## Background
A rental firm leases walking aids to rehabilitation clinics. It needs a lower limb rehabilitation exoskeleton, with powered hips and knees, for patients who relearn to walk. They keep their balance on a wheeled walker that comes with it. Units change wearers several times a day, travel by van and are repaired in the firm's depot.

## Goals
- 100 sets a year.
- Wearers up to 99 kg; hip to knee 380 to 460 mm, knee to ankle 360 to 480 mm, width over both thighs 300 to 430 mm.
- 83 N m peak at each hip and knee, and 160 degrees a second.
- Hip from 15 degrees back to 110 forward, knee from 0 to 115, ankle 8 each way.
- 400 W for one hour at 48 V; batteries change without tools.
- The wearer gets in from the side while the machine sits on a chair.
- The walker suits the wearer's height and folds.

## Constraints
- Exoskeleton and walker weigh at most 28.4 kg together. The floor carries the machine, not the wearer.
- The unit on the back is at most 400 mm wide, so that elbows pass it.
- If power fails, a standing leg bent by up to 15 degrees holds the wearer. A stop key cuts the drives whatever the software does.
- 2.5 million steps for each leg, indoors.
- IEC 60601-1 and IEC 80601-2-78.
- The depot can open a joint and replace its bearings.
- Works cost: at most 22,000 euros a set.
- The maker has machining, sheet metal, tube, welding, printing, sewing and electronics shops, and suppliers of castings, forgings, mouldings, laminates, springs, gears and coatings.

## Design

## What one leg has to carry

- **Standing:** wearer and machine come to about 130 kg, or 1,275 N. With the longest leg (460 and 480 mm) bent by 15 degrees, the knee lies 61 mm off the line from hip to ankle: 1,275 x 0.061 = 78 N m.
- **On the toe:** 970 N at the toe's load cell, 155 mm ahead of the ankle, makes 150 N m.
- **Gear ratio:** a 48 V motor of 0.95 N m peak and 4,000 rpm, at 85% efficiency, needs at least 83 / (0.95 x 0.85) = 103. For 160 degrees a second it may have at most 24,000 / 160 = 150.

## Slim joints, and one drive for all four

| Choice | Taken | Weighed against it | Why |
|---|---|---|---|
| Joint drive | 12 x 2 ball screw along the limb | strain-wave gear on the pivot | The gear with its motor would be roughly 90 mm wide; the knee is 65 mm over its caps. Four such gears also strain the cost aim |
| Hip output | roller chains on sprockets | crank and link | Over 125 degrees a crank falls to cos 62.5 = 46% of its torque at both ends |
| Knee output | crank and two links | chains | Fewer pieces and no tensioning; the torque drops at the ends |
| Ankle | two coil springs | a third drive | A drive's bought parts alone put about 0.9 kg on each lower leg |
| Batteries | one on each side of the back frame | behind it | Behind, they add 53 mm of depth; beside, the unit is about 345 mm wide with the coiled lead |
| Cowls | printed | moulded | Eight shapes at 100 a year don't repay eight tools |

## What each axis gets

Hip and knee share motor, brake, screw, head and screw bearings. At peak the nut pulls 0.95 x 2 pi x 0.85 / 0.002 = 2.54 kN; the screw is rated at 6 kN static. A profile rail takes the side load.

| Axis | Needed | Peak | Continuous | Speed |
|---|---|---|---|---|
| Hip | 83 N m | 87 N m throughout | 38 N m | 195 deg/s, at 3,510 rpm |
| Knee | 83 N m | 55 at 0 degrees, 105 at 55, 50 at 130 | 37 N m from 19 to 97 degrees | 184 deg/s |

**Hip.** Two pairs of 25H chains run round 34-tooth sprockets. One chain of each pair pulls at a time, with 2.54 / 2 = 1.27 kN; it breaks at 5.8. The same pull reaches each double-row joint bearing. The thigh cuff's 530 N, 152 mm to the side, add 530 x 152 / 40 = 2.0 kN; the bearing is rated at 5.6 kN static. Guards cover the teeth. A hip that swings free without power lets the wearer fold forward and fall, so each hip motor has the knee's brake, under a cowl as tall as the knee's. At the hip's ratio of 108 it holds 108 N m, above the drive's own 87: that bears the whole 1,275 N up to 108 / 1,275 = 85 mm ahead of the hip. The nut then takes 3.14 kN of the screw's 6.

**Knee.** The crank is 41 mm long. A ball screw runs back without power, so a 1 N m spring-applied brake sits on the motor. At 15 degrees the ratio is 98, so it holds 98 N m against the 78.

**Ankle.** Springs of 4 mm wire, 20 mm across, have 79,500 x 4^4 / (8 x 16^3 x 8.5) = 73 N/mm. At 27 mm from the axis they give 1.9 N m a degree. Urethane pads end the travel at 10 degrees each way.

**Shank rod.** The 22 x 14 mm tube has a section modulus of 874 mm3. The toe load bends it to 150,000 / 874 = 172 MPa, against about 500 at yield. Its keyway lies on the neutral side for this load.

## Fitting the next wearer

Thigh and shank are keyed tubes in slit clamps, and the key screw also ends their travel. Two slides at the pelvis set the width. For getting in, a pin is pulled from each thigh, which then swings out by up to 60 degrees. Cuffs close with hook-and-loop tape, the foot with ratchet buckles.

## Pieces, materials and processes

| Pieces | Material | Process, and what it asks |
|---|---|---|
| Drive cases, hip arms, yokes, ankle bodies, footplates, back rails | 7075-T6 | Milled; profiles that a cutter reaches from a few sides |
| Carriers, knee links, joint shafts, idlers | 42CrMo4 | Milled, laser-cut or turned; the shafts ground for their bearings |
| Thigh tubes, shank sleeves and rods | 7075-T6 | Faced and ground; keyways milled |
| Heel stops, binding plates, shin shells | 5052-H32 | Laser-cut and formed; one thickness |
| Cowls, sensor caps, rear cover, battery latches | PA12 | Powder-printed; no draft, cowl walls of 2.5 mm |
| Battery half cases | ABS | Moulded; 1 degree of draft on the walls, and one pack for both sides |
| Walker clamps | PA6 | Moulded; eight like halves in a walker |
| Walker frame | 6061-T6 | Tube, bent, sawn and welded |
| Straps and pads | fabric, foam | Cut and sewn |

A laminated footplate would be lighter, but needs moulds and hand work for 200 plates a year. The milled one serves the cost aim.

Bought parts are motors, brakes, encoders, screws, rails, bearings, chains, cell packs, load cells, buckles and wheels.

## Power, stop and cables

Two packs of 48 V and 5 Ah work in parallel. The stop key is normally closed and holds a relay. Pressing it, or a broken core, opens the motor bus and takes the supply from gate drivers and brakes.

One harness runs down each leg to the foot's amplifier. It enters the back frame through a port that is open to the front, so its plugs can stay on. It passes the hip pivot and runs through a guide on the thigh; 570 mm of free braid there follow the thigh's setting. Its sensor cores are screened.

## Building and opening it

1. Screw the rail to each spine, and the carrier to the rail's block. Build motor, head and screw aside.
2. Pin the hip chains on in the open, then close the case and slide the joint shaft through.
3. Build pelvis and back frame with their boards; hang hips, thighs, knees, shanks and feet.
4. Lay the harnesses; fit covers, cuffs, handles, controller, batteries and soft goods.

One tie screw frees a joint shaft, so the depot can open a joint and change its bearings. The side plates sit on dowels, whose holes must lie within 0.03 mm.

## Check against the brief

| Target | Verdict |
|---|---|
| 83 N m | Hip 87 by calculation, at 85% efficiency; a thin margin, to be tested: under 83 / (0.95 x 108) = 81% the hips need a stronger motor too. **Knee missed** below about 18 and above about 98 degrees. Its motor must give 1.1 x 0.95 x 83 / 55 = 1.58 N m at peak, a tenth of it in reserve for a poorer efficiency, still at 4,000 rpm; the nut then pulls 4.2 kN, so screw bearings, links, crank, cuffs, servo drives and fuses have to be worked out again, and weight is added |
| 160 deg/s | Met: 195 and 184 |
| Joint ranges | Met as drawn: hip -20 to 135, but 122 with the shortest thigh; knee 0 to 130; ankle 10 each way. A longer knee motor meets the hip case sooner, so the hip's 110 must be checked again with it |
| Wearer's sizes | Met: thigh 370 to 475, shank 350 to 500, width 274 to 456 mm |
| 99 kg | To be tested: the toe load alone makes 172 MPa in the shank rod, but the foot also stands 78 mm to the rod's side. That adds 970 x 0.078 = 76 N m across the keyway and the pin hole, where the stress of both loads has to be worked out |
| 400 W for an hour | 480 Wh stored; to be tested |
| Batteries without tools | Met: guide, plug and thumb latch |
| Getting in from the side | To be tested |
| Walker | Met: upper grips from about 775 to 1,025 mm; both sides fold |
| 28.4 kg | **Missed:** an estimated 33.1 kg, without wires and the chains' middle links. The hip brakes and their taller cowls are about 0.4 kg of it. The stronger knee motors add more, so over 4.7 kg would have to come off, more than lighter footplates and cases can save: will the buyer take a heavier set? |
| Machine's weight on the floor | Met while powered: it stands on its own footplates |
| Back unit 400 mm | Met: about 345 |
| Leg holds without power | Knee by calculation, 98 against 78 N m, while the weight passes up to 98 / 1,275 = 77 mm behind it; hip by calculation, 108 N m, while the weight lies up to 85 mm ahead of it. A further lean, forward or back, is still to be worked out, and the whole leg is to be tested |
| Stop key | Planned in the circuit; to be tested |
| 2.5 million steps | Not shown. Ankle springs peak at about 700 MPa in 1,860 MPa wire; to be tested. In the drawn gait a hip screw makes 94 x 108 / 360 = 28 turns a step, 70 million in all: the life of screws, their bearings and chains must be calculated before release, as must the fatigue of shank rod and footplate, at 172 and 190 MPa on the toe |
| Indoor use | Sealed hip bearings and overlapping covers; to be tested |
| Standards | To be tested |
| 100 sets a year | Processes are chosen for it; the shops' hours aren't worked out yet |
| Changes of wearer, van | Cleaning the glued thigh and shin pads in place, and the van's jolts, are to be tested |
| Opening a joint | Met: the shaft slides out |
| 22,000 euros | Not costed; the shared drive, printed cowls and milled footplates serve it, but the hip brakes and a separate knee motor add to it |

Weak spots, of which the second can't stay:

- Without power the hip brakes hold the weight only up to 85 mm ahead of the hip. What a wearer who leans further forward on one leg asks of them has still to be worked out.
- Rising on both of the longest legs at 60 degrees asks 637 x 0.235 = 150 N m of each knee, more than the drive has. Arms and therapist must help. The stronger knee motor gives 104 x 1.58 / 0.95 = 173 N m there; how much help a lower seat still asks has to be worked out.
- The sprung ankles don't balance the wearer; the walker does.
- The battery tools make only 200 of each half a year. The packs are handled and dropped most, so they get the moulded case.

## Weak knees hold up release

The model that follows has the hip brakes, but not the stronger knee motors. No patient may stand in it before those are built in and both are tested. Its weight waits for the buyer's answer.

design.py (build123d, millimetres) builds the pieces and their assembly, and ends with product, the parts list, where each made piece names the folder of its shop programs. Its other words: bodies: what moves as one, the first standing still; joins: how the copies of a body hold; joints: a tree, each at 0 in the pose drawn; stops: copies that meet at the end of a range; loops: pins that close a linkage; couples: gears, screws, belts and cables; springs: their two ends; cables: drawn only; order: each copy with the way it comes from, and how far; show: about six seconds of the product at work; limbs: a latch, tab or flap that bends as part of its piece; carries: the load of its use; yearly: how many are made in a year; spec: the ratings, loads, sizes and flows of such a product; drives: what moves each axis; tools: tool points with their payload; balances: it walks, flies, swims or balances; harnesses: wires and cables with their ends, holds and runs, cut to length; tolerances: datums, sizes and fits that matter, by piece. Part 1 of 6:

FILE: design.py
"""Gait-training exoskeleton: ball-screw hips and knees, sprung ankles, a backpack with two batteries, and its walker."""

from contextlib import contextmanager
from functools import cache
from math import acos, asin, atan2, cos, degrees, hypot, pi, radians, sin, sqrt, tan

from build123d import *


# ---------------------------------------------------------------- skeleton
THIGH, THIGH_RANGE = 400, (370, 475)
SHANK, SHANK_RANGE = 385, (350, 500)
ANKLE_HEIGHT = 110
HIP_Y, KNEE_Y = 226, 188  # middle planes of the hip and the knee drive
WIDTH_RANGE = (-10, 81)  # each side: 274 to 456 clear between the thigh pads
TRIM_RANGE, SWING_RANGE = (-2, 4), (0, 60)
# With the thigh set under 400 the knee cowl's buffer ends flexion sooner, at 122 degrees for the shortest; here one range for all
HIP_RANGE, KNEE_RANGE, ANKLE_RANGE = (-20, 135), (0, 130), (-10, 10)
POSE = {"R": (3, 10, 7), "L": (30, 44, 6)}  # hip flexion, knee flexion, dorsiflexion
INBOARD = {"R": 1, "L": -1}
HIP_Z = ANKLE_HEIGHT + THIGH * cos(radians(POSE["R"][0])) + SHANK * cos(radians(POSE["R"][2]))

# ---------------------------------------------------------------- fasteners
PITCH = {2.5: 0.45, 3: 0.5, 4: 0.7, 5: 0.8, 6: 1, 8: 1.25, 10: 1.5}
CLEAR = {3: 3.4, 4: 4.5, 5: 5.5, 6: 6.6, 8: 9}  # ISO 273, medium
LEAD_IN, DRAFT, TEE_NUT_HOLE = 0.4, 1, 5.3
DOWEL_POSITION = {"far": 0.03, "near": 0.015}  # the zone in which a dowel's hole lies, for pairs far apart and near together
BEARING_GRIP, BUSH_GRIP = 0.012, 0.03  # interference on the diameter: k5 and N7 seats, wrapped and sintered bushes

# ---------------------------------------------------------------- linear unit (origin on the screw, under the head)
CASE_IN, CASE_OUT, CASE_TOP = 18, 22, 24  # half widths inside and outside the side plates
SPINE_IN, SPINE_OUT, RELIEF, PLATE_EDGE = 28, 36, 2.5, 0.6
SCREW_D, SCREW_LEAD, JOURNAL_D, TAIL_D, TAIL_BEARING_D = 12, 2, 8, 6, 13
HEAD_H, THRUST_D, THRUST_W, THRUST_PROUD, HEAD_STEP = 40, 22, 14, 0.4, 1.6
HEAD_SCREWS = [(x, z) for x in (-24, 24) for z in (6, 17)]
HEAD_BOLTS, HEAD_DOWELS, CASE_DOWEL = [(-5, 12), (5, 12)], [(0, 4.5), (0, 19.5)], (4, 10)
RETAINER_T, RETAINER_SCREWS = 4, [(-17, 0), (17, 0)]
MOTOR_D, MOTOR_L, MOTOR_PILOT = 48, 60, 22
MOTOR_SCREWS = [(x, y) for x in (-16, 16) for y in (-12, 12)]  # four M4 on a 40 mm circle
MOTOR_BACK = HEAD_H + MOTOR_L
BRAKE_D, BRAKE_L, BRAKE_SCREWS = 37, 28, [(-14, 0), (14, 0)]
ENCODER_D, ENCODER_L, ENCODER_SCREWS = 34, 9, [(0, -13), (0, 13)]
SCREW_END, RAIL_TOP, RAIL_L, RAIL_W, RAIL_H, RAIL_SHOULDER = -149, -4, {"Knee": 145, "Hip": 155}, 12, 8, 1.2  # size 12 miniature profile rail
RAIL_SCREWS = {joint: [(0, RAIL_TOP - RAIL_L[joint] / 2 + 25 * (k - (count - 1) / 2)) for k in range(count)] for joint, count in (("Knee", 5), ("Hip", 6))}
BLOCK_X, BLOCK_W, BLOCK_THREAD, LOCK_WASHER_T = 15, 27, 3.5, 1
BLOCK_L, BLOCK_PITCH, BLOCK_Z = {"Knee": 45, "Hip": 59.5}, {"Knee": 20, "Hip": 30}, {"Knee": 0, "Hip": -3}
BLOCK_SCREWS = {joint: [(y, BLOCK_Z[joint] + k * pitch / 2) for y in (-10, 10) for k in (-1, 1)] for joint, pitch in BLOCK_PITCH.items()}
CARRIER_HALF, CARRIER_BOSS, CARRIER_FLANGE, CARRIER_NOSE, NUT_THREAD, NUT_LOCK = 12.5, 6.5, 11, -12, 18, (0, 2.5)
TAIL_Z, TAIL_FOOT, TAIL_SCREWS = (-157.5, -149.5), 22.5, [(-13, -153.5), (13, -153.5)]
SHAFT_D, SHOULDER_D, SHAFT_BORE, SHAFT_FLOOR = 25, 28, 21, -20
HUB_BORE, SHAFT_PLAY = SHAFT_D, 0.01  # H6 and g5
CAP_THREAD, MAGNET_SEAT = (9, 19), (6.1, 2.5)
BEARING_D, BEARING_OUT, BOSS_D, BOSS_OUT, SHAFT_END = 37, 25, 44, 26.5, 27.5
BEARING_IN = {"Knee": CASE_IN, "Hip": 15}  # 6805 bearings at the knee, double-row 3805 at the hip
PAD_D, PAD_PROUD = 8, 1.5  # urethane stops

# ---------------------------------------------------------------- knee drive (x toward the screw, z along it)
KNEE_TILT, KNEE_SCREW_X, KNEE_HEAD_Z = 10, 60, 216
CRANK_R, CRANK_ANGLE, LINK_L, LINK_EYE, PIN_D = 41, 47, 160, 9, 10
LINK_Y, LINK_W, LINK_TIE, LINK_BOW = (13, 17), 10, (0, -105), (-3.8, -125)
NOSE_AT, NOSE_IN, NOSE_OUT, NOSE_END = (7, 5), 51, 57.5, -57
KNUCKLE_X, KNUCKLE_Y, KNUCKLE_END = 16, 17, -100
KNEE_SPINE_SCREWS = [(92, 165), (92, 125), (92, 85), (66, 50), (61, -2), (41, -37.5)]
PLATE_DOWELS = {"Knee": {"spine": [(92, 205), (92, 70)], "wall": [(5, 45)]}, "Hip": {"spine": [(82, 142), (60, -22)], "wall": [(-18.5, 55)]}}
PLATE_DOWEL_HOLE = CASE_DOWEL[0] + 0.02  # the dowels are pressed into spine and wall, and slide in the side plates
KNEE_BACK, KNEE_WALL, KNEE_WALL_BOSSES = 9, 8, (80, 130, 180)  # along the thigh
KNEE_CLIP = (38, 183)

# ---------------------------------------------------------------- hip drive (x toward the screw, z along it)
HIP_TILT, HIP_SCREW_X, HIP_HEAD_Z, HIP_FRONT, HIP_SKIN, HIP_FLOOR = 18, 50, 147, 6, 2.2, -15.5
CHAIN_PITCH, CHAIN_H, CHAIN_W, ROLLER_D, CHAIN_PIN, CHAIN_EYE, INNER_LINK_W, LINK_PLATE_T = 6.35, 5.9, 9, 3.3, 2.3, 2.6, 5, 1  # roller chain 25H
SPROCKET_TEETH, IDLER_TEETH, TOOTH_W, TOOTH_H, CHAIN_Y, ARM_HALF = 34, 11, 2.9, 1.5, 12, 7
SPROCKET_R, IDLER_R = (CHAIN_PITCH / 2 / sin(pi / teeth) for teeth in (SPROCKET_TEETH, IDLER_TEETH))
CHAIN_A_DEGREE = SPROCKET_TEETH * CHAIN_PITCH / 360
CHAIN_LINKS = {"Extension": 19, "Flexion": 41}
ANCHOR_ANGLE, ANCHOR_HOLE, SPROCKET_HUB_D, SPROCKET_BOLT_R, IDLER_HUB_D = 3.5 * 360 / SPROCKET_TEETH, 2.4, 61, 22, 15
IDLERS, AXLE_D, AXLE_JOURNAL = [(SPROCKET_R - IDLER_R, 132.4), (SPROCKET_R - 3 * IDLER_R, 50)], 10, 7
ECCENTRIC, SECTOR_T, SECTOR_R, SECTOR_ANGLE, SECTOR_SWING, SECTOR_FLATS = 1.4, 4, 11, 30, 50, 5
CARRIER_PINS = [(SPROCKET_R - HIP_SCREW_X, z) for z in (-2.75, 2.75)]
GUARD_R, GUARD_WALL, GUARD_SPAN, GUARD_SCREW_R, GUARD_SCREW_ANGLES = 39.2, 2, (126, 314), 27, (160, 280)
FLEXION_STOP_AT, FLEXION_STOP_HEAD, FLEXION_STOP_L = 41, 5, 20
BUFFER_LAND, BUFFER_LAND_Z, HIP_BROW = 1.2, (100, 136), (HIP_FRONT + 1.8, 146)  # the wall is thicker where the knee cowl's buffer meets it
HIP_TAIL_SCREWS = [(x, sum(TAIL_Z) / 2) for x in (-6, 6)]
HIP_SPINE_SCREWS = [(82, 133), (82, 83), (82, 33), (71, -20.5), (48, -22)]
HIP_WALL_SCREWS = [(14, 165), (13, 153), (2, 72), (-24, 47)]
LUG_X, LUG_Z = 112, (70, 140)
LUG_SCREWS, LUG_DOWELS = [(x, z) for x in (93.5, 105) for z in (78, 132)], [(99, 97), (99, 113)]
HIP_CLIP, KNEE_LEAD_CLIP, CLIP_ANGLE = (68, 71), (72, 88), 132

# ---------------------------------------------------------------- cowls and sensor caps
COWL_R, COWL_X, COWL_WALL, COWL_SCREW_Z = 31, (-8, -3), 2.5, {"Knee": 131, "Hip": 131}
COWL_TOP, COWL_EDGE, COWL_LIP = {"Knee": 141, "Hip": 141}, {"Knee": 14, "Hip": 14}, {"Knee": -40, "Hip": 0}
BUFFER_AT, BUFFER_D, BUFFER_H, BUFFER_SUNK = (-3, 24), 11, 5, 2.5
VENT_W, VENT_PITCH, VENT_START = 3.4, 9, {"Knee": (5, 56), "Hip": (4, 48)}
CAP_R, CAP_TAIL, CAP_TAIL_R, CAP_OUT, CAP_ANGLE = 33, 38, 18, 36, 42
CAP_SCREWS, SENSOR_SCREWS, SENSOR_FACE = [(0, -27.5), (0, 27.5)], [(26.5, -8), (26.5, 8)], 30.5

# ---------------------------------------------------------------- thigh (origin on the hip axis; y inboard)
SWING_Z, SLIDE_X, TONGUE, YOKE_HALF, YOKE_R = -66, 14, 14, 17, 17.5
HUB_R, ARM_BACK, ARM_FRONT = 35, -8, SLIDE_X + TONGUE / 2
ARM_FLARE, ARM_LEDGE = (-42, -50), -45.5  # under the chain guards the neck widens over its whole depth, and blends into the tongue
LOCK_Z, FORK_FLOOR, STOP_PIN_R, YOKE_END, YOKE_REACH, YOKE_BOLT_Z = -86, -97, 12, -132, 68, -120
YOKE_CLIP, YOKE_PAD_T, YOKE_PAD_Z, YOKE_ARM_UNDER = (6, -102), 10, (-150, -108), -122
HINGE_SHOULDER, HINGE_THREAD, HINGE_BOSS_D = 30, 9, 16  # the shoulder lies in both cheeks of a fork
TUBE_D, TUBE_BORE, TUBE_Z, KEYWAY_W, KEYWAY_FLOOR = 22, 14, (-106, -330), 5.1, -8.5
COLLAR_L, COLLAR_Z, COLLAR_SCREWS, SLIT = 24, (200, 160), (-12, 12), 4.4
GUIDE_X, GUIDE_W, GUIDE_OUT, GUIDE_Z = 44, 24, 54, (88, 226)
GUIDE_SCREWS = [(61, 102), (61, 152)]
SUPPORT_T, SUPPORT_Z, SUPPORT_TAB, SUPPORT_SCREWS = 6, (-188, -126), -106, [(x, z) for x in (5, 23) for z in (-143, -115)]
SUPPORT_PATH = [(-36, YOKE_REACH + SUPPORT_T / 2), (96, YOKE_REACH + SUPPORT_T / 2, 56), (96, 152)]
THIGH_PAD_T, THIGH_PAD_REAR, THIGH_PAD_TOP = 5, -14, -57
TAPE_T, THIGH_STRAP_W, THIGH_TAPE_W, THIGH_LAP = 1, 56, 50, 86  # hook-and-loop tape holds 0.1 N a square mm
THIGH_STRAP_AT, STRAP_SLOT, STRAP_FOLD_R, STRAP_TIP_R = (-55, 210), (-28, -19), 5, 12
THIGH_TAIL_X, TAIL_HOOK, TAIL_HOOK_T, TAIL_LOOP_END = 52, (8, 78), 1.5, 580  # the tail, 250 long as drawn, sets the cuff to girths of 430 to 660

# ---------------------------------------------------------------- shank (origin on the knee axis; y inboard)
SLEEVE_D, SLEEVE_BORE, ROD_D, SLEEVE_Z, CLAMP_Z, CLAMP_HALF, KEY_Z = 28, 22.2, TUBE_D, (-62, -246), (-232, -262), 19, -239
ROD_BORE, ROD_Z, ROD_PIN_Z = TUBE_BORE, (47, 312), 70  # above the ankle
ARM_ROOT, ARM_DROOP, ARM_T, ARM_W, ARM_ROOT_W, ARM_REACH, ARM_EDGE = (22, -78), 42, 22, 10, 14, 80, 1.5
ARM_SCREWS, ARM_DOWELS = [(0, 0), (20, 0)], [(10, -6.5), (10, 6.5)]
SHIN_AT, SHIN_R, SHIN_FLAT, SHIN_WALL, SHIN_PAD_T, SHIN_Z, SHIN_TAIL = (5, 88), 62, 6, 1.5, 8, (-195, -68), -10
SEAT_Z, SEAT_SIZE, SEAT_SCREW_ANGLE, SEAT_SCREW_PITCH = sum(SHIN_Z) / 2, (52, 38), 14, 26  # midway between the straps, so that their pull doesn't prise it
DOUBLER_SIZE, DOUBLER_T = (62, 46), 3
CALF_STRAP_Z, CALF_STRAP_W, CUFF_STRAP_T, CALF_ANCHOR = (-91, -172), 38, 3, 0
CALF_LAP, CALF_LOOP = 155, 205  # the straps close on girths of 340 to 500

# ---------------------------------------------------------------- ankle and foot (origin on the ankle axis; y inboard)
ANKLE_X, ANKLE_Y, ANKLE_WAIST, ANKLE_DECK, ANKLE_TOP, ANKLE_NECK, FORK_X, FORK_ROOF = 42, 17, 12.5, 62, 84, 15, 32, 8
BRACKET_HALF, BRACKET_SHOULDER, BRACKET_EAR, BRACKET_WAIST, BRACKET_FOOT = 8, 37, 55, 36, 55
ANKLE_PAD, ANKLE_PAD_X, ANKLE_PAD_TOP, ANKLE_PAD_SUNK = (15, 2 * ANKLE_Y, 6), 46, 2, 2  # urethane of 95 Shore A: 6 MPa at 150 N m
SPRING_X, SPRING_D, SPRING_WIRE, SPRING_FREE, SPRING_COILS = 27, 20, 4, 57.5, 8.5
SPRING_GRADE = "chrome-silicon valve spring wire VDSiCr (EN 10270-2), 1860 MPa"  # shot-peened, and fitted with grease
SPRING_FITTED = {"Rear": 51.8, "Front": 48.7}
ADJUSTER_M, ADJUSTER_PITCH, ADJUSTER_THREAD, ADJUSTER_L, ADJUSTER_LOCK_Z = 22, 1.5, 11, 22, ANKLE_DECK - 4
TREAD_T, MIDSOLE_T, FOOTPLATE_T, FOOTPLATE_SKIN, NECK_R = 3, 8, 10, 2, 35
LOAD_CELL, CELL_SEAT_D, SOLE_WAY_W = (32, 12), 34, 12
FOOT_TOP = TREAD_T + MIDSOLE_T + FOOTPLATE_T - ANKLE_HEIGHT
FOOT_X, FOOT_Y, FOOT_HALF = (-66, 224), 78, 55
BRACKET_SCREWS = [(x, 0) for x in (-42, -15, 15, 42)]
HEEL_SCREWS = [(-32, FOOT_Y - 14), (-32, FOOT_Y + 14)]
BINDING_X, BINDING_W, BINDING_T, INSTEP_T = 90, 60, 2, 6
BINDING_SCREWS = [(BINDING_X + x, FOOT_Y + y) for x in (-18, 0, 18) for y in (-14, 14)]
LOAD_SENSORS, SOLE_HOLE, SOLE_FORK = [(-5, FOOT_Y), (155, FOOT_Y)], (0, -15), (0, 30)
COVER_SPOTS, COVER_OUT = [(-29, -79), (29, -79), (0, -21.5)], 25
AMPLIFIER_Z, AMPLIFIER_SCREWS = -50, [(-24, 0), (24, 0)]
HEEL_STOP_PATH = [(-15, 1), (FOOT_X[0] + 3, 1, 4), (FOOT_X[0] + 3, 56)]
BINDING_PATH = [(-FOOT_HALF + 1, 42), (-FOOT_HALF + 1, 1, 4), (FOOT_HALF - 1, 1, 4), (FOOT_HALF - 1, 42)]
INSTEP_PATH = [(-FOOT_HALF - 3, 12), (-FOOT_HALF - 3, 100, 44), (FOOT_HALF + 3, 100, 44), (FOOT_HALF + 3, 36)]
INSTEP_ANCHOR, LADDER_ANCHOR, LADDER_W, LADDER_T, LADDER_PITCH, BUCKLE_BASE = 26, 13, 18, 3, 3, 4
BUCKLES = {"Lower": (0, -17), "Upper": (58, 17)}  # degrees round the instep strap, and the place across it

# ---------------------------------------------------------------- pelvis and backpack (origin between the hips)
SLIDE_BACK, SLIDE_FRONT, BASE_FRONT = -179, -163, -154
PELVIS_Z, BASE_HALF, BASE_H, SLIDE_H, PELVIC_COVER_T, LOAD_WASHER = 70, 150, 100, 72, 1, (20, 5)
WIDTH_LOCKS, TRIM_Y, TRIM_Z, TRIM_LOCK_R = (100, 135), 193, 96, 52
SLIDE_WINDOWS = [(24, 50), (75, 93), (118, 138)]
PELVIS_SCREWS = [(y, PELVIS_Z + z) for y in (-138, -50, 50, 138) for z in (-43, 43)]
FRAME_X, FRAME_Y, FRAME_Z, BAR_T = (-164, -115), (75, 85), (120, 585), 10
FRAME_MID, RAIL_Y, RAIL_T, RAIL_WEB = sum(FRAME_X) / 2, sum(FRAME_Y) / 2, FRAME_Y[1] - FRAME_Y[0], 1.5
TONGUE_FRONT, TONGUE_SCREWS = -138, (44, 70, 96)
BAR_SCREWS, PORT_D = (FRAME_X[0] + 17, FRAME_X[1] - 7), 18
PANEL_T, FRONT_T, PANEL_SPLIT = 2, 1, 336
PANEL_X = FRAME_X[0] - PANEL_T
FRONT_SCREWS = [(y, z) for y in (-RAIL_Y, RAIL_Y) for z in (280, 425, 565)]
COOLER_SCREWS = [(y, z) for y in (-RAIL_Y, RAIL_Y) for z in (140, 232, 324)]
REAR_SCREWS, SEAM_SCREWS = [(y, z) for y in (-RAIL_Y, RAIL_Y) for z in (440, 568)], [(y, PANEL_SPLIT + 5.5) for y in (-28, 28)]
FIN_COUNT, FIN_PITCH, FIN_W, FIN_H, FIN_Z = 15, 7.5, 2.5, 7, (140, 322)
BOARD_T, BOARD_LIFT = 1.6, 6
DRIVE_BOARD, POWER_BOARD, MAIN_BOARD = (68, 88), (136, 96), (120, 80)
DRIVE_Y, DRIVE_Z, POWER_Z, MAIN_Z = 37, {"Hip": 192, "Knee": 286}, 394, 500
RESISTOR_AT, RESISTOR_SCREWS = (-148.5, 0), [(-10.7, -19.85), (10.7, 19.85)]  # the holes of a 50 W aluminium-housed resistor
BATTERY_T, BATTERY_W, BATTERY_Z, BATTERY_SLANT, BATTERY_WALL = 53, 85, (225, 550), 32, 2.5
CELL_D, CELL_L, CELL_ROWS, CELL_Z = 18.4, 65, 13, 304  # 13S2P of 18650 cells
PACK_BOARD, PACK_BOARD_X, PACK_BOARD_AT, PACK_PLUG_Y = (56, 40), -15.5, (42, 274), 26
TEE_Z, TEE_SCREWS, TEE_GROOVE = (250, 520), (275, 385, 495), (2.6, 6.6)
LATCH_W, LATCH_T, LATCH_ROOT, LATCH_NOSE, LATCH_PROUD, LATCH_HOOK, LATCH_SWING = 16, 3.2, 502, (550.4, 565), 5.5, 15, 7.2
TEE_TAPER, TEE_TIP, MOUTH_FLARE = 12, (7, 4.6), (1.3, 2.5)  # the battery finds its guide from 3 mm aside
TEE_SECTION = [(5, 0), (5, 3), (10, 3), (10, 6), (-10, 6), (-10, 3), (-5, 3), (-5, 0)]
HANDLE_W, HANDLE_X, HANDLE_SCREWS, HANDLE_BAR_AT, DOCK_SCREWS = 22, -236, (346, 526), (-204, 366), [(-211, 503), (-198, 503)]
HANDLE_BORE = (16, 25)  # its ends are hollow
COVER_HALF, COVER_Z, COVER_H, REAR_COVER_SCREWS = 64, (414, 584), 22, [(-42, 490), (42, 490)]
TOP_CAP_SCREWS, SWITCH_Y, SERVICE_PORT = [(FRAME_MID, -54), (FRAME_MID, 54)], -32, (-41, 504)
EYE_SHANK, EYE_SPACER = 30, (16, 19)  # the eye stands clear above the top cap
LEAD_SOCKET_AT, LEAD_SOCKET_Y, LEAD_BOSS_T, LEAD_SOCKET_L, LEAD_PLUG = (-176.5, 556), 60, 3, 12, (6, 42)  # M8 to IEC 61076-2-104

# ---------------------------------------------------------------- hand controller (origin on its face)
CONTROLLER_AT, CONTROLLER_TILT = (-233, 0, 551), 37
CONTROLLER_L, CONTROLLER_W, CONTROLLER_T, CONTROLLER_SEAM, SHELL_WALL = 210, 65, 28, -12, 2.5
CONTROLLER_SCREWS = [(x, y) for x in (-82, 78) for y in (-20, 20)]
CONTROLLER_BOARD_Z, DISPLAY_X, DISPLAY_W, DOCK_MAGNETS = -10.3, (-74, 28), 38, [(-45, 0), (45, 0)]  # the switches, 5 high, end 0.2 under the key mat
DOCK_CONES, DOCK_CONE = [(-24, 0), (24, 0)], (10, 3.5, 20)  # diameter, height and taper
KEYS = {"Enter key": [(56, 0, 0)], "Arrow key": [(56, 14, 90), (56, -14, -90)], "Side key": [(70, 0, 0), (42, 0, 180)],
        "Back key": [(41, -15, 0)], "Stop key": [(89, 0, 0)]}
COIL_X, COIL_Y, COIL_Z, COIL_BOTTOM, COIL_R, COIL_PITCH, LEAD_D = -200, (166, 106), (470, 405), 362, 6.5, 6.5, 4

# ---------------------------------------------------------------- soft goods
PAD_BACK, FOAM_T, CLOTH_T, CUSHION_T, WEBBING_T = FRAME_X[1] + FRONT_T, 15, 3, 10, 2
PAD_FACE = PAD_BACK + FOAM_T + CLOTH_T
STRAP_T, STRAP_W, STRAP_TOP, STRAP_SPLAY, STRAP_TRIM_OFF, CHEST_X, CHEST_Z = 5, 55, (88, 606), 7.5, 7, 52, 485
SHOULDER_PATH = [(PAD_FACE + STRAP_T / 2, -80), (PAD_FACE + STRAP_T / 2, -4, 45), (18, -4, 60), (CHEST_X, -78, 80), (CHEST_X, -160, 80), (18, -232)]
FLAP_T, FLAP_Y, FLAP_Z, FLAP_HORN, BELLY_X = 5, 146, (96, 250), 300, {"R": 116, "L": 109}
FLAP_TAPE, FLAP_TAPE_Z, FLAP_RING_Z = 90, 150, (120, 168, 216)
FLAP_WEBBING_Z, FLAP_BUCKLE_X, FLAP_TAIL_X, FLAP_SEAMS = (135, 200), -60, 8, (-14, 17)  # the tails let the flaps out to a girth of 1100
BUCKLE_BAR, BUCKLE_ANCHOR, BUCKLE_NOSE, LAYER_PITCH, BUCKLE_TAB_L = 2.8, -13, (8, 19), 1.2, 32  # along the webbing, from the bar that it runs round
SHOULDER_BUCKLE_AT, SHOULDER_TAIL = 15, 205  # each shoulder strap lets out by 170, for a chest up to 270 deep
LIFTER_BUCKLE_X, TAIL_LIFT = -62, 5.2  # a tail is folded back over its buckle, out of the batteries' way
CHEST_BOW, CHEST_BUCKLE_Y, CHEST_TAIL, SOCKET_SPAN = 90, 20, 110, (-44, -10)
SEAM_W, SEAM_DEPTH, SEAM_INSET, LUMBAR_SEAMS = 0.6, 0.3, 6, (-45, 45)  # a row of stitches as a groove
RING_TAB_PATH = [(-14, 0.5), (-1.5, 0.5, 2), (0.2, 3.5, 1.7), (2.8, 3.5, 1.7), (4.5, 0.5, 2), (12, 0.5)]
TAB_W, TAB_Z, TAB_SCREW_PITCH, TAB_BAR = 38, (145, 190, 520), 20, (11, 2)
TAB_PATH = [(PAD_BACK + 1, RAIL_Y - 8), (PAD_BACK + 1, RAIL_Y + 7, 3), (PAD_BACK + FOAM_T - 1, RAIL_Y + 17, 3), (PAD_BACK + FOAM_T - 1, 120)]
TAB_SCREWS = [(y, z + k * TAB_SCREW_PITCH / 2) for y in (-RAIL_Y, RAIL_Y) for z in TAB_Z for k in (-1, 1)]

# ---------------------------------------------------------------- walker (a side frame: x forward from the axle, z up)
WALKER_AT, WALKER_YAW, WALKER_HALF, WALKER_SPLAY, WALKER_AWAY = (614, 73, 0), 1.8, 360, 6, 400
WHEEL_D, WHEEL_W, WALKER_TUBE, WALKER_LEG, WALKER_SLEEVE, WALKER_WALL = 127, 24, 25.4, 22.2, 31.75, 1.5
RAIL_WALL = 1.2  # the cross rails and the braces, which don't carry the wearer
WHEEL_SPACER, FOLD_BUSH = 10, (28.4, 25.8, 0, 25)  # the wheel passes the brace clamp; the coated frame turns in two bushes
GRIP_Z, WALKER_DEPTH, LEG_LEAN, FRAME_BEND = 976, 538, 5.7, 51
BRACE_Z, BRACE_D, CLAMP_H, FRONT_CLAMP = 288, 16, 52, 250  # the last, like those below, along the front leg from the axle
SLEEVE_SPAN, RAIL_AT, RAIL_REACH, RAIL_BEND = (600, 780), (752, 640), (68, 115), 50
HEIGHT_HOLES, HEIGHT_PITCH, HEIGHT_FIRST, PIN_HOLE = 11, 25.4, 50, 6.5
GRIP_D, GRIP_WALL = 33, 3.7
FOLD_RANGE, LATCH_PLATE_T, LATCH_PLAY, FOLD_STOP_R, PLUNGER_AT, PLUNGER_STROKE, PLUNGER_L = (0, 100), 5, 0.2, 24, (-26, 0), 6, 36


# ================================================================ sketches and features
AXES = {"x": Vector(1, 0, 0), "y": Vector(0, 1, 0), "z": Vector(0, 0, 1)}


def polar(r, angle, about=(0, 0)):
    return about[0] + r * cos(radians(angle)), about[1] + r * sin(radians(angle))


def turned(point, angle):
    """A point of a sketch, turned about the sketch's origin; a corner radius stays with it."""
    return (*polar(hypot(*point[:2]), degrees(atan2(point[1], point[0])) + angle), *point[2:])


def toward(p, q, distance):
    return polar(distance, degrees(atan2(q[1] - p[1], q[0] - p[0])), p)


def spot(axis, point, level):
    """A point of a sketch across that axis, at that level. Sketches read (y, z), (x, z) or (x, y)."""
    a, b = point[:2]
    return Vector({"x": (level, a, b), "y": (a, level, b), "z": (a, b, level)}[axis])


def corner(before, point, after):
    """Start, middle and end of the arc that rounds a corner (x, y, radius)."""
    p = Vector(*point[:2])
    u, v = (Vector(*before[:2]) - p).normalized(), (Vector(*after[:2]) - p).normalized()
    half, r = acos(u.dot(v)) / 2, point[2]
    return p + u * (r / tan(half)), p + (u + v).normalized() * (r / sin(half) - r), p + v * (r / tan(half))


def path(points, closed=False):
    """Lines through corners (x, y) or (x, y, radius); (x, y, "arc") lies on an arc between its neighbours."""
    stops, edges = [], []
    for k, p in enumerate(points):
        before, after = points[k - 1], points[(k + 1) % len(points)]
        if len(p) == 2:
            stops.append([Vector(*p)])
        else:
            stops.append([Vector(*q[:2]) for q in (before, p, after)] if p[2] == "arc" else corner(before, p, after))
    for k, stop in enumerate(stops):
        if len(stop) == 3:
            edges.append(Edge.make_three_point_arc(*stop))
        following = stops[(k + 1) % len(stops)][0]
        if (closed or k + 1 < len(stops)) and (following - stop[-1]).length > 1e-6:
            edges.append(Edge.make_line(stop[-1], following))
    return Wire(edges)


def outline(*points):
    face = Face(path(points, closed=True))
    return face if face.normal_at().Z > 0 else Face(path(points[::-1], closed=True))


def symmetric(*points):
    """An outline from its half on the positive side of the sketch's first axis."""
    return outline(*points, *[(-p[0], *p[1:]) for p in points[::-1] if p[0]])


def rect(a0, a1, b0, b1, r=0):
    return outline(*[(*p, r) if r else p for p in ((a0, b0), (a1, b0), (a1, b1), (a0, b1))])


def disc(d, at=(0, 0)):
    return Face(Wire.make_circle(d / 2, Plane((*at, 0))))


def egg(p, r, q, s):
    """Two circles and their outer tangents."""
    heading = degrees(atan2(q[1] - p[1], q[0] - p[0]))
    spread = degrees(acos((r - s) / hypot(q[0] - p[0], q[1] - p[1])))
    return outline(polar(r, heading + spread, p), (*polar(r, heading + 180, p), "arc"), polar(r, heading - spread, p),
                   polar(s, heading - spread, q), (*polar(s, heading, q), "arc"), polar(s, heading + spread, q))


def slot(p, q, width):
    return egg(p, width / 2, q, width / 2)


def arc_slot(about, r, start, end, width):
    h, middle = width / 2, (start + end) / 2
    return outline(polar(r + h, start, about), (*polar(r + h, middle, about), "arc"), polar(r + h, end, about),
                   (*polar(h, end + 90, polar(r, end, about)), "arc"), polar(r - h, end, about), (*polar(r - h, middle, about), "arc"),
                   polar(r - h, start, about), (*polar(h, start - 90, polar(r, start, about)), "arc"))


def hexagon(across_flats):
    return outline(*[polar(across_flats / sqrt(3), 60 * k) for k in range(6)])


def beside(points, gap):
    """The path that runs a gap to the left of another."""
    ways = [(Vector(*q[:2]) - Vector(*p[:2])).normalized() for p, q in zip(points, points[1:])]
    moved = []
    for p, u, v in zip(points, ways[:1] + ways, ways + ways[-1:]):
        q = Vector(*p[:2]) + AXES["z"].cross(u + v) * (gap / (1 + u.dot(v)))
        moved.append((q.X, q.Y, *[r - gap * (1 if u.cross(v).Z > 0 else -1) for r in p[2:]]))
    return moved


def part_way(points, length):
    """The start of a path, of that length. Where that ends in a corner, the corner opens and 2 of straight follow."""
    kept, here = [points[0]], Vector(points[0])
    for point, after in zip(points[1:-1], points[2:]):
        begin, _, finish = corner(kept[-1], point, after)
        p, r = Vector(point[:2]), point[2]
        u, v = (p - begin).normalized(), (finish - p).normalized()
        angle = (length - (begin - here).length - 2) / r
        if angle <= 0:
            break
        if angle < acos(u.dot(v)):
            back = r * tan(angle / 2)
            bend = begin + u * back
            stop = bend + (u * cos(angle) + u.cross(v).normalized().cross(u) * sin(angle)) * (back + 2)
            return [*kept, (bend.X, bend.Y, r), (stop.X, stop.Y)]
        kept, here, length = [*kept, point], finish, length - (begin - here).length - r * acos(u.dot(v))
    return [*kept, toward((here.X, here.Y), points[len(kept)], length)]


def between(points, start, end):
    """The stretch of a path between two lengths along it."""
    return part_way(part_way(points, end)[::-1], end - start)[::-1]


def band(points, thickness):
    """The edge of a strap or a bent sheet, from its middle line."""
    return outline(*beside(points, thickness / 2), *beside(points, -thickness / 2)[::-1])


def laid(face, axis, level):
    return {"x": Plane.YZ.offset(level), "y": Plane.XZ.offset(-level), "z": Plane.XY.offset(level)}[axis] * face


def pad(sketch, axis, start, end, mode=Mode.ADD):
    """Extrudes a sketch, or a list of them, along an axis."""
    faces = [laid(f, axis, min(start, end)) for s in (sketch if isinstance(sketch, list) else [sketch]) for f in s.faces()]
    extrude(faces, amount=abs(end - start), dir=AXES[axis], mode=mode)


def pocket(sketch, axis, start, end):
    pad(sketch, axis, start, end, Mode.SUBTRACT)


def drafted(sketch, axis, start, end, angle=DRAFT, mode=Mode.ADD):
    """Extrudes a sketch that narrows from start to end, or widens if the angle is negative."""
    way, face = AXES[axis] * (1 if end > start else -1), laid(sketch, axis, start)
    extrude(face if face.normal_at().dot(way) > 0 else -face, amount=abs(end - start), taper=angle, mode=mode)


def drill(axis, spots, d, start, end):
    pocket([disc(d, p[:2]) for p in spots], axis, start, end)


def tap(axis, spots, m, face, end):
    """Blind threads, with their core holes two pitches deeper."""
    drill(axis, spots, m, face, end)
    drill(axis, spots, round(m - PITCH[m], 1), face, end + 2 * PITCH[m] * (1 if end > face else -1))


def sink(axis, spots, d, hole, face, way):
    """A 90 degree mouth of diameter d on a face that looks that way along the axis."""
    add([Solid.make_cone(d / 2, hole / 2, (d - hole) / 2, Plane(spot(axis, p, face), z_dir=AXES[axis] * -way)) for p in spots], mode=Mode.SUBTRACT)


def countersunk(axis, spots, m, face, end):
    drill(axis, spots, CLEAR[m], face, end)
    sink(axis, spots, 2.24 * m, CLEAR[m], face, 1 if face > end else -1)  # ISO 10642


def seat(axis, point, d, face, end):
    """A fitted bore with a lead-in."""
    drill(axis, [point], d, face, end)
    sink(axis, [point], d + 2 * LEAD_IN, d, face, 1 if face > end else -1)


def spin(*profile, mode=Mode.ADD):
    """Revolves a profile of (radius, z) about z."""
    revolve(Plane.XZ * outline(*profile), Axis.Z, mode=mode)


def ring(outer, inner, start, end):
    with BuildPart() as part:
        pad(disc(outer) - disc(inner) if inner else disc(outer), "z", start, end)
    return part.part


def tube(points, d, wall):
    """A bent tube along a path in the XZ plane."""
    line = Plane.XZ * path(points)
    with BuildPart() as part:
        sweep(Plane(line @ 0, x_dir=(0, 1, 0), z_dir=line % 0) * (disc(d) - disc(d - 2 * wall)).face(), line)
    return part.part


def handed(part, side):
    return part if side > 0 else mirror(part, about=Plane.XZ)


def rim(part, axis, level):
    """The outer edges of the largest face at that level."""
    faces = [f for f in part.faces().filter_by(Axis((0, 0, 0), AXES[axis])) if abs(f.center().dot(AXES[axis]) - level) < 1e-4]
    return max(faces, key=lambda f: f.area).outer_wire().edges()


def corners(size, inset=4.5):
    return [(x * (size[0] / 2 - inset), y * (size[1] / 2 - inset)) for x in (-1, 1) for y in (-1, 1)]


# ================================================================ standard parts
CAP_HEAD, CAP_KEY = {3: 5.5, 4: 7, 5: 8.5, 6: 10, 8: 13}, {3: 2.5, 4: 3, 5: 4, 6: 5, 8: 6}
BUTTON_HEAD, SMALL_KEY = {3: 5.7, 4: 7.6, 5: 9.5, 6: 10.5}, {3: 2, 4: 2.5, 5: 3, 6: 4}


def make_screw(kind, m, length):
    r = m / 2
    point = [(0, -length), (0.78 * r, -length), (r, 0.12 * m - length)]
    with BuildPart() as part:
        if kind == "Cap":
            head = CAP_HEAD[m] / 2
            spin(*point, (r, 0), (head, 0), (head, 0.9 * m), (0.9 * head, m), (0, m))
            pocket(hexagon(CAP_KEY[m]), "z", 0.45 * m, m)
        elif kind == "Button":
            head = BUTTON_HEAD[m] / 2
            spin(*point, (r, 0), (head, 0), (head, 0.08 * m), (0.9 * head, 0.22 * m), (0.45 * head, 0.55 * m), (0, 0.55 * m))
            pocket(hexagon(SMALL_KEY[m]), "z", 0.22 * m, m)
        elif kind == "Countersunk":
            spin(*point, (r, -0.62 * m), (1.12 * m, 0), (0, 0))
            pocket(hexagon(SMALL_KEY[m]), "z", -0.44 * m, 0)
        else:
            spin((0, -length), (0.1 * m, -length), (r, 0.8 * m - length), (r, 0), (0.95 * m, 0), (0.95 * m, 0.48 * m), (0.62 * m, 0.83 * m), (0, 0.83 * m))
            pocket([rect(-r, r, -0.3, 0.3), rect(-0.3, 0.3, -r, r)], "z", 0.38 * m, m)
    return part.part


def make_shoulder_screw(d, length, m, thread):
    head = d / 2 + min(3, d / 3)
    with BuildPart() as part:
        spin((0, -length - thread), (m / 2, -length - thread), (m / 2, -length), (d / 2 - 0.02, -length), (d / 2 - 0.02, 0),
             (head, 0), (head, 3.4), (head - 0.6, 4), (0, 4))
        pocket(hexagon(min(5, d / 2)), "z", 1, 4)
    return part.part


def make_set_screw(m, length):
    with BuildPart() as part:
        spin((0, -length), (0.25 * m, -length), (0.25 * m, 0.5 - length), (m / 2, 0.8 - length), (m / 2, 0), (0, 0))
        pocket(hexagon(m / 2), "z", -m / 2, 0)
    return part.part


def make_clinch_nut():
    with BuildPart() as part:
        spin((1.5, -0.9), (2.1, -0.9), (2.1, 0), (3.15, 0), (3.15, 1.5), (1.5, 1.5))
    return part.part


def make_tee_nut():
    with BuildPart() as part:
        spin((2, -1), (5.5, -1), (6, 0), (2.5, 0), (2.5, 4), (2, 4))
        pocket([rect(x, x + 2, -0.6, 0.6) for x in (-6.2, 4.2)], "z", -1, 0)  # for a pin spanner
    return part.part


def make_dowel(d, length):
    with BuildPart() as part:
        spin((0, 0), (0.4 * d, 0), (d / 2, 0.1 * d), (d / 2, length - 0.1 * d), (0.4 * d, length), (0, length))
    return part.part


def make_lock_nut():
    with BuildPart() as part:
        pad(hexagon(13), "z", 0, 6.8)
        spin((0, 6.8), (6.1, 6.8), (5.2, 9.2), (0, 9.2))
        drill("z", [(0, 0)], 8, 0, 9.2)
    return part.part


def clip_eye(d):
    """Where a P-clip holds its cable, from its screw."""
    return d / 2 + 6.5, 0, d / 2 + 1.5


def make_cable_clip(d):
    x, _, z = clip_eye(d)
    with BuildPart() as part:
        pad([disc(d + 3, (x, z)), rect(-4, x, 0, 2)], "y", -4.5, 4.5)
        drill("y", [(x, z)], d, -4.5, 4.5)
        drill("z", [(0, 0)], CLEAR[3], 0, 2)
    return part.part


def make_grommet(bore):
    with BuildPart() as part:
        spin((bore / 2, -2), (11, -2), (11, 0), (9, 0), (9, BAR_T), (10, BAR_T), (9, BAR_T + 2), (bore / 2, BAR_T + 2))
        pocket(rect(-11, 0, -0.2, 0.2), "z", -2, BAR_T + 2)
    return part.part


def make_board(size, holes=None):
    with BuildPart() as part:
        pad(rect(-size[0] / 2, size[0] / 2, -size[1] / 2, size[1] / 2, 2), "z", 0, BOARD_T)
        drill("z", holes or corners(size), 3.2, 0, BOARD_T)
    return part.part


# ================================================================ linear unit, much the same at hips and knees
def make_drive_head():
    """Carries the thrust bearings, the coupling and the motor. The bearings stand proud, so that the retainer clamps their outer rings."""
    with BuildPart() as part:
        pad(rect(-SPINE_IN, SPINE_IN, -CASE_IN, CASE_IN, 1), "z", THRUST_PROUD, CASE_TOP)
        pocket(rect(-SPINE_IN, -21, -CASE_IN, CASE_IN), "z", 0, HEAD_STEP)  # the hip's chains pass here
        pad(disc(MOTOR_D) & rect(-SPINE_IN, SPINE_IN, -CASE_IN, CASE_IN), "z", CASE_TOP, HEAD_H)
        seat("z", (0, 0), THRUST_D - BEARING_GRIP, THRUST_PROUD, THRUST_W)  # two 708 bearings, back to back
        seat("z", (0, 0), MOTOR_PILOT, HEAD_H, THRUST_W + 3)
        drill("z", [(0, 0)], 18, 0, HEAD_H)
        drill("z", MOTOR_SCREWS, CLEAR[4], 0, HEAD_H)
        drill("z", MOTOR_SCREWS, 7.5, 0, 21)
        tap("z", RETAINER_SCREWS, 4, 0, 9.5)
        for side in (-1, 1):
            tap("y", HEAD_SCREWS, 4, side * CASE_IN, side * (CASE_IN - 10))
        tap("x", HEAD_BOLTS, 4, SPINE_IN, SPINE_IN - 9.5)
        drill("x", HEAD_DOWELS, CASE_DOWEL[0], SPINE_IN - 6, SPINE_IN)
        drill("y", [(0, 29)], 13, -CASE_IN, CASE_IN)  # a key reaches the coupling here
    return part.part


def make_bearing_retainer():
    with BuildPart() as part:
        pad([disc(32), slot(*RETAINER_SCREWS, 14)], "z", -RETAINER_T, 0)
        drill("z", [(0, 0)], 18, -RETAINER_T, 0)
        countersunk("z", RETAINER_SCREWS, 4, -RETAINER_T, 0)
    return part.part


def make_tail_block():
    with BuildPart() as part:
        pad(outline((0, 9), (-8.3, 0, "arc"), (0, -9), (TAIL_FOOT, -9), (TAIL_FOOT, -17), (SPINE_IN, -17), (SPINE_IN, 17), (TAIL_FOOT, 17), (TAIL_FOOT, 9)), "z",
            *TAIL_Z)
        seat("z", (0, 0), TAIL_BEARING_D - BEARING_GRIP, TAIL_Z[1], TAIL_Z[1] - 6)  # 686 bearing
        drill("z", [(0, 0)], 10.5, *TAIL_Z)
        drill("x", TAIL_SCREWS, CLEAR[3], TAIL_FOOT, SPINE_IN)
    return part.part


def make_hip_tail_block():
    """It stands on the floor of the spine, clear of the long guide block; its screws are tightened with the nut at this end."""
    with BuildPart() as part:
        pad(rect(-10, 10, -CASE_IN, CASE_IN, 1) - disc(10.5), "z", HIP_FLOOR - HIP_HEAD_Z, TAIL_Z[1])
        seat("z", (0, 0), TAIL_BEARING_D - BEARING_GRIP, TAIL_Z[1], TAIL_Z[1] - 6)  # 686 bearing
        for side in (-1, 1):
            tap("y", HIP_TAIL_SCREWS, 3, side * CASE_IN, side * (CASE_IN - 7.5))
    return part.part

def make_carrier(joint):
    """Holds the ball nut on the guide block: with trunnions at the knee, with a lug for each pair of chains at the hip."""
    half, reach = CARRIER_HALF if joint == "Knee" else CHAIN_Y + INNER_LINK_W / 2, BLOCK_PITCH[joint] / 2 + 4
    with BuildPart() as part:
        pad(rect(-max(half, 14), max(half, 14), BLOCK_Z[joint] - reach, BLOCK_Z[joint] + reach), "x", CARRIER_FLANGE, BLOCK_X)
        pad(rect(CARRIER_NOSE, CARRIER_FLANGE, -half, half), "z", -CARRIER_BOSS, CARRIER_BOSS)
        if joint == "Knee":
            pad(disc(PIN_D - 0.04), "y", -LINK_Y[1] - 0.3, LINK_Y[1] + 0.3)
        else:
            x, z = CARRIER_PINS[1][0] - CHAIN_EYE, CARRIER_PINS[1][1] + CHAIN_EYE
            for side in (-1, 1):
                pad(outline((CARRIER_NOSE, -CARRIER_BOSS), (CARRIER_NOSE, CARRIER_BOSS), (x, z - 0.5, 2.5), (x, 0.5 - z, 2.5)), "y",
                    side * half, side * (half - INNER_LINK_W))
            drill("y", CARRIER_PINS, ANCHOR_HOLE, -half, half)
        drill("z", [(0, 0)], NUT_THREAD, -CARRIER_BOSS, CARRIER_BOSS)  # M18 x 1
        drill("x", [NUT_LOCK], 3, CARRIER_NOSE, 0)
        drill("x", BLOCK_SCREWS[joint], CLEAR[3], CARRIER_FLANGE, BLOCK_X)
    return part.part


def make_ball_screw():
    with BuildPart() as part:
        spin((0, TAIL_Z[0] + 1), (TAIL_D / 2, TAIL_Z[0] + 1), (TAIL_D / 2, SCREW_END), (SCREW_D / 2, SCREW_END), (SCREW_D / 2, 0),
             (JOURNAL_D / 2, 0), (JOURNAL_D / 2, 20), (TAIL_D / 2, 20), (TAIL_D / 2, 28), (0, 28))
    return part.part


def make_ball_nut():
    bore = SCREW_D / 2 + 0.1
    with BuildPart() as part:
        spin((bore, -2), (NUT_THREAD / 2, -2), (NUT_THREAD / 2, CARRIER_BOSS), (10.5, CARRIER_BOSS), (10.5, 22), (bore, 22))
        pocket([rect(-11, 11, side * 9.5, side * 11) for side in (-1, 1)], "z", 16, 22)  # flats for a 19 mm spanner
    return part.part


def make_guide_rail(joint):
    span = RAIL_TOP - RAIL_L[joint], RAIL_TOP
    with BuildPart() as part:
        pad(rect(SPINE_IN - RAIL_H, SPINE_IN, -RAIL_W / 2, RAIL_W / 2), "z", *span)
        pocket([rect(21.5, 23.5, side * 5, side * 6) for side in (-1, 1)], "z", *span)
        drill("x", RAIL_SCREWS[joint], 3.5, SPINE_IN - RAIL_H, SPINE_IN)
        drill("x", RAIL_SCREWS[joint], 6, SPINE_IN - RAIL_H, SPINE_IN - 3.5)
    return part.part


def make_guide_block(joint):
    span = BLOCK_Z[joint] - BLOCK_L[joint] / 2, BLOCK_Z[joint] + BLOCK_L[joint] / 2
    with BuildPart() as part:
        pad(rect(BLOCK_X, BLOCK_X + 10, -BLOCK_W / 2, BLOCK_W / 2) - rect(SPINE_IN - RAIL_H - 0.03, SPINE_IN, -6.03, 6.03), "z", *span)
        pad([rect(21.53, 23.47, side * 5.03, side * 7) for side in (-1, 1)], "z", *span)
        drill("x", BLOCK_SCREWS[joint], 3, BLOCK_X, BLOCK_X + BLOCK_THREAD)
    return part.part


def make_coupling():
    with BuildPart() as part:
        spin((TAIL_D / 2, 20.5), (9.5, 20.5), (9.5, 27), (7.5, 27), (7.5, 31), (9.5, 31), (9.5, 37.5), (JOURNAL_D / 2, 37.5), (JOURNAL_D / 2, 28.5),
             (TAIL_D / 2, 28.5))
    return part.part


def make_motor_stator():
    with BuildPart() as part:
        spin((4.03, HEAD_H - 2), (MOTOR_PILOT / 2 - 0.02, HEAD_H - 2), (MOTOR_PILOT / 2 - 0.02, HEAD_H), (MOTOR_D / 2, HEAD_H), (MOTOR_D / 2, MOTOR_BACK),
             (4.03, MOTOR_BACK), (4.03, MOTOR_BACK - 8), (12.5, MOTOR_BACK - 8), (12.5, HEAD_H + 9), (4.03, HEAD_H + 9))
        pad(rect(-34, -22, -7.5, 7.5, 1), "z", MOTOR_BACK - 12, MOTOR_BACK - 3)  # phase socket
        drill("z", MOTOR_SCREWS, 4, HEAD_H, HEAD_H + 8)
        drill("z", BRAKE_SCREWS + ENCODER_SCREWS, 3, MOTOR_BACK - 6, MOTOR_BACK)
    return part.part


def make_motor_rotor(rear_shaft):
    with BuildPart() as part:
        spin((0, 29.5), (4, 29.5), (4, HEAD_H + 9.1), (12, HEAD_H + 9.1), (12, MOTOR_BACK - 8.1), (4, MOTOR_BACK - 8.1), (4, MOTOR_BACK + rear_shaft),
             (0, MOTOR_BACK + rear_shaft))
    return part.part


def make_brake_body():
    with BuildPart() as part:
        spin((4.3, 0), (BRAKE_D / 2, 0), (BRAKE_D / 2, BRAKE_L), (4.3, BRAKE_L), (4.3, 8.1), (11, 8.1), (11, 2.9), (4.3, 2.9))
        drill("z", BRAKE_SCREWS, CLEAR[3], 0, BRAKE_L)
        drill("z", BRAKE_SCREWS, 6, 20.5, BRAKE_L)
        drill("z", ENCODER_SCREWS, 3, BRAKE_L - 6, BRAKE_L)
    return part.part


def make_encoder_body():
    with BuildPart() as part:
        spin((4.3, 0), (ENCODER_D / 2, 0), (ENCODER_D / 2, ENCODER_L), (0, ENCODER_L), (0, 7.1), (9, 7.1), (9, 1.9), (4.3, 1.9))
        drill("z", ENCODER_SCREWS, CLEAR[3], 0, ENCODER_L)
        drill("z", ENCODER_SCREWS, 6, 3.5, ENCODER_L)
    return part.part


def make_joint_shaft():
    """It slides through both bearings and the hub, and comes out for service; a tie screw clamps them between its head and the end cap."""
    r, end = (SHAFT_D - SHAFT_PLAY) / 2, BEARING_OUT - 0.5
    with BuildPart() as part:
        spin((0, -SHAFT_END), (SHOULDER_D / 2 - 0.8, -SHAFT_END), (SHOULDER_D / 2, 0.8 - SHAFT_END), (SHOULDER_D / 2, -BEARING_OUT), (r, -BEARING_OUT),
             (r, end - 1), (r - 0.5, end), (0, end))
        seat("z", (0, 0), SHAFT_BORE, end, SHAFT_FLOOR)
        countersunk("z", [(0, 0)], 5, -SHAFT_END, 0)
    return part.part


def make_shaft_cap():
    r, inside = SHAFT_BORE / 2 - 0.1, CAP_THREAD[0]
    with BuildPart() as part:
        spin((0, inside), (r - 0.5, inside), (r, inside + 0.5), (r, BEARING_OUT), (SHOULDER_D / 2, BEARING_OUT), (SHOULDER_D / 2, SHAFT_END - 0.5),
             (SHOULDER_D / 2 - 0.5, SHAFT_END), (0, SHAFT_END))
        tap("z", [(0, 0)], 5, *CAP_THREAD)
        drill("z", [(0, 0)], MAGNET_SEAT[0], SHAFT_END - MAGNET_SEAT[1], SHAFT_END)  # the angle sensor's magnet
    return part.part


# ================================================================ cases
def stop_pad(angle, along, off):
    """A stop beside a link that points at that angle: the rod's centre."""
    way = 1 if off > 0 else -1
    return [turned(p, angle) for p in ((along, off + way * PAD_D / 2), (along - 7, off + way * PAD_PROUD), (along + 7, off + way * PAD_PROUD))]


KNEE_BENT_STOP = stop_pad(KNEE_TILT - 90 - KNEE_RANGE[1], 32, -KNUCKLE_X)
KNEE_STRAIGHT_STOP = stop_pad(CRANK_ANGLE, CRANK_R - 5, LINK_EYE)
HIP_BENT = HIP_TILT - 90 - HIP_RANGE[1]
FLEXION_SEAT = -ARM_FRONT - FLEXION_STOP_HEAD
FLEXION_STOP = Plane(spot("y", turned((FLEXION_STOP_AT, FLEXION_SEAT), HIP_BENT), 0), x_dir=AXES["y"], z_dir=spot("y", polar(1, HIP_BENT + 90), 0))
HIP_STRAIGHT_STOP = stop_pad(HIP_TILT - 90 - HIP_RANGE[0], 43.5, -ARM_BACK)
KNEE_FRONT, KNEE_TOP = KNEE_SCREW_X + SPINE_OUT, KNEE_HEAD_Z + CASE_TOP
HIP_REAR, HIP_TOP = HIP_SCREW_X + SPINE_OUT, HIP_HEAD_Z + CASE_TOP
KNEE_FRONT_EDGE = [(KNEE_FRONT, KNEE_TOP), (KNEE_FRONT, 52, 10), (68, 45, 6), (62, 34, 8), polar(NOSE_OUT, 8, NOSE_AT), (*polar(NOSE_OUT, -25, NOSE_AT), "arc"),
                   polar(NOSE_OUT, NOSE_END, NOSE_AT)]
KNEE_REAR_EDGE = [KNEE_BENT_STOP[2], (-19, 46, 8), turned((KNEE_BACK, 58, 14), KNEE_TILT), turned((KNEE_BACK, 216, 6), KNEE_TILT), (4, 222, 10),
                  (17, KNEE_TOP, 3)]
HIP_REAR_EDGE = [(HIP_REAR, -12, 10), (73, -26, 10), HIP_STRAIGHT_STOP[2]]
HIP_FRONT_EDGE = [turned((FLEXION_STOP_AT + 6.5, FLEXION_SEAT), HIP_BENT), turned((FLEXION_STOP_AT + 6.5, -54, 8), HIP_BENT), (HIP_FRONT, 83, 16),
                  (HIP_FRONT, BUFFER_LAND_Z[1] + 4, 10), (*HIP_BROW, 10), (HIP_BROW[0], HIP_TOP, 3)]


def on_cap(points):
    return [turned(p, CAP_ANGLE) for p in points]


def on_thigh(points):
    """Points that are given along the thigh, as the knee case has them."""
    return [turned(p, KNEE_TILT) for p in points]


KNEE_WALL_SCREWS = [(-3, 43), *on_thigh([(KNEE_BACK + KNEE_WALL / 2, z) for z in KNEE_WALL_BOSSES]), (1, 217.3), (25, 233.5)]


def on_unit(joint, points):
    x, z = (KNEE_SCREW_X, KNEE_HEAD_Z) if joint == "Knee" else (HIP_SCREW_X, HIP_HEAD_Z)
    return [(x + a, z + b) for a, b in points]


def lip_screws(joint):
    return [((SPINE_IN + SPINE_OUT) / 2, z) for z in (COWL_LIP[joint] + 4, 12 if joint == "Knee" else 19.5)]


def wall_features(screws, dowels, stops):
    for side in (-1, 1):
        tap("y", screws, 3, side * CASE_IN, side * (CASE_IN - 7.5))
    drill("y", dowels, CASE_DOWEL[0], -CASE_IN, CASE_IN)  # reamed through, so that both side plates lie in line
    if stops:
        drill("y", [stop[0] for stop in stops], PAD_D, -CASE_IN, CASE_IN)


def spine_features(joint):
    """Rail and drive head lie on one face: the rail against a shoulder, the head on two dowels."""
    (x, z), = on_unit(joint, [(SPINE_IN, 0)])
    back, top, low = x + SPINE_OUT - SPINE_IN, z + RAIL_TOP - 2, z + RAIL_TOP - RAIL_L[joint] + 3
    pad(outline((x, low), (x - RAIL_SHOULDER, low + 8), (x - RAIL_SHOULDER, top - 8), (x, top)), "y", RAIL_W / 2, CASE_IN)
    tap("x", [(y, z + dz) for y, dz in RAIL_SCREWS[joint] + TAIL_SCREWS * (joint == "Knee")], 3, x, x + 5.3)
    countersunk("x", [(y, z + dz) for y, dz in HEAD_BOLTS], 4, back, x)
    drill("x", [(y, z + dz) for y, dz in HEAD_DOWELS], CASE_DOWEL[0], back, x)


def make_knee_spine():
    """The front of the knee case with its round nose; the guide rail lies on its inner face."""
    inner = KNEE_SCREW_X + SPINE_IN
    with BuildPart() as part:
        pad(outline(*KNEE_FRONT_EDGE, polar(NOSE_IN, NOSE_END, NOSE_AT), (*polar(NOSE_IN, -25, NOSE_AT), "arc"), polar(NOSE_IN, 8, NOSE_AT),
                    (56.5, 36, 12), (60, 55, 3), (inner, 55, 3.2), (inner, KNEE_TOP)), "y", -CASE_IN, CASE_IN)
        wall_features(KNEE_SPINE_SCREWS + on_unit("Knee", lip_screws("Knee")), PLATE_DOWELS["Knee"]["spine"], [])
        spine_features("Knee")
    return part.part


def make_knee_wall():
    """The back and top of the knee case; its foot holds both stops."""
    head, skin, inside = KNEE_SCREW_X - SPINE_IN, KNEE_BACK + 2.5, KNEE_BACK + KNEE_WALL
    with BuildPart() as part:
        pad(outline(*KNEE_REAR_EDGE, (head, KNEE_TOP), (head, 227), (19, 227, 5), (9, 215, 6), *on_thigh([(inside, 208, 6), (inside, 56, 6)]),
                    (14, 48, 3), KNEE_STRAIGHT_STOP[2], KNEE_STRAIGHT_STOP[1], (0, 32, 8), KNEE_BENT_STOP[1]), "y", -CASE_IN, CASE_IN)
        pocket([outline(*on_thigh([(skin, z + 4, 5.2), (inside + 8, z + 4), (inside + 8, end - 4), (skin, end - 4, 5.2)]))
                for z, end in zip(KNEE_WALL_BOSSES, KNEE_WALL_BOSSES[1:])], "y", -CASE_IN, CASE_IN)
        wall_features(KNEE_WALL_SCREWS, PLATE_DOWELS["Knee"]["wall"], [KNEE_BENT_STOP, KNEE_STRAIGHT_STOP])
    return part.part


def make_hip_spine():
    """The back and floor of the hip case, with the lug that the hip bracket holds."""
    inner = HIP_SCREW_X + SPINE_IN
    with BuildPart() as part:
        pad(outline((HIP_REAR, HIP_TOP), *HIP_REAR_EDGE, toward(*HIP_STRAIGHT_STOP[1:], 1.3), (38, HIP_FLOOR, 3), (inner, HIP_FLOOR, 3.2),
                    (inner, HIP_TOP)), "y", -CASE_IN, CASE_IN)
        pad(outline((HIP_REAR, LUG_Z[0]), (LUG_X, LUG_Z[0], 7), (LUG_X, LUG_Z[1], 7), (HIP_REAR, LUG_Z[1])), "y", -ARM_HALF, ARM_HALF)
        fillet(part.edges().filter_by(Axis.Y).filter_by(lambda e: abs(e.center().X - HIP_REAR) < 0.01 and e.length < CASE_IN), 5.5)
        drill("y", LUG_SCREWS, CLEAR[6], -ARM_HALF, ARM_HALF)
        drill("y", LUG_DOWELS, 5, -ARM_HALF, ARM_HALF)
        wall_features(HIP_SPINE_SCREWS + on_unit("Hip", lip_screws("Hip")), PLATE_DOWELS["Hip"]["spine"], [HIP_STRAIGHT_STOP])
        spine_features("Hip")
    return part.part
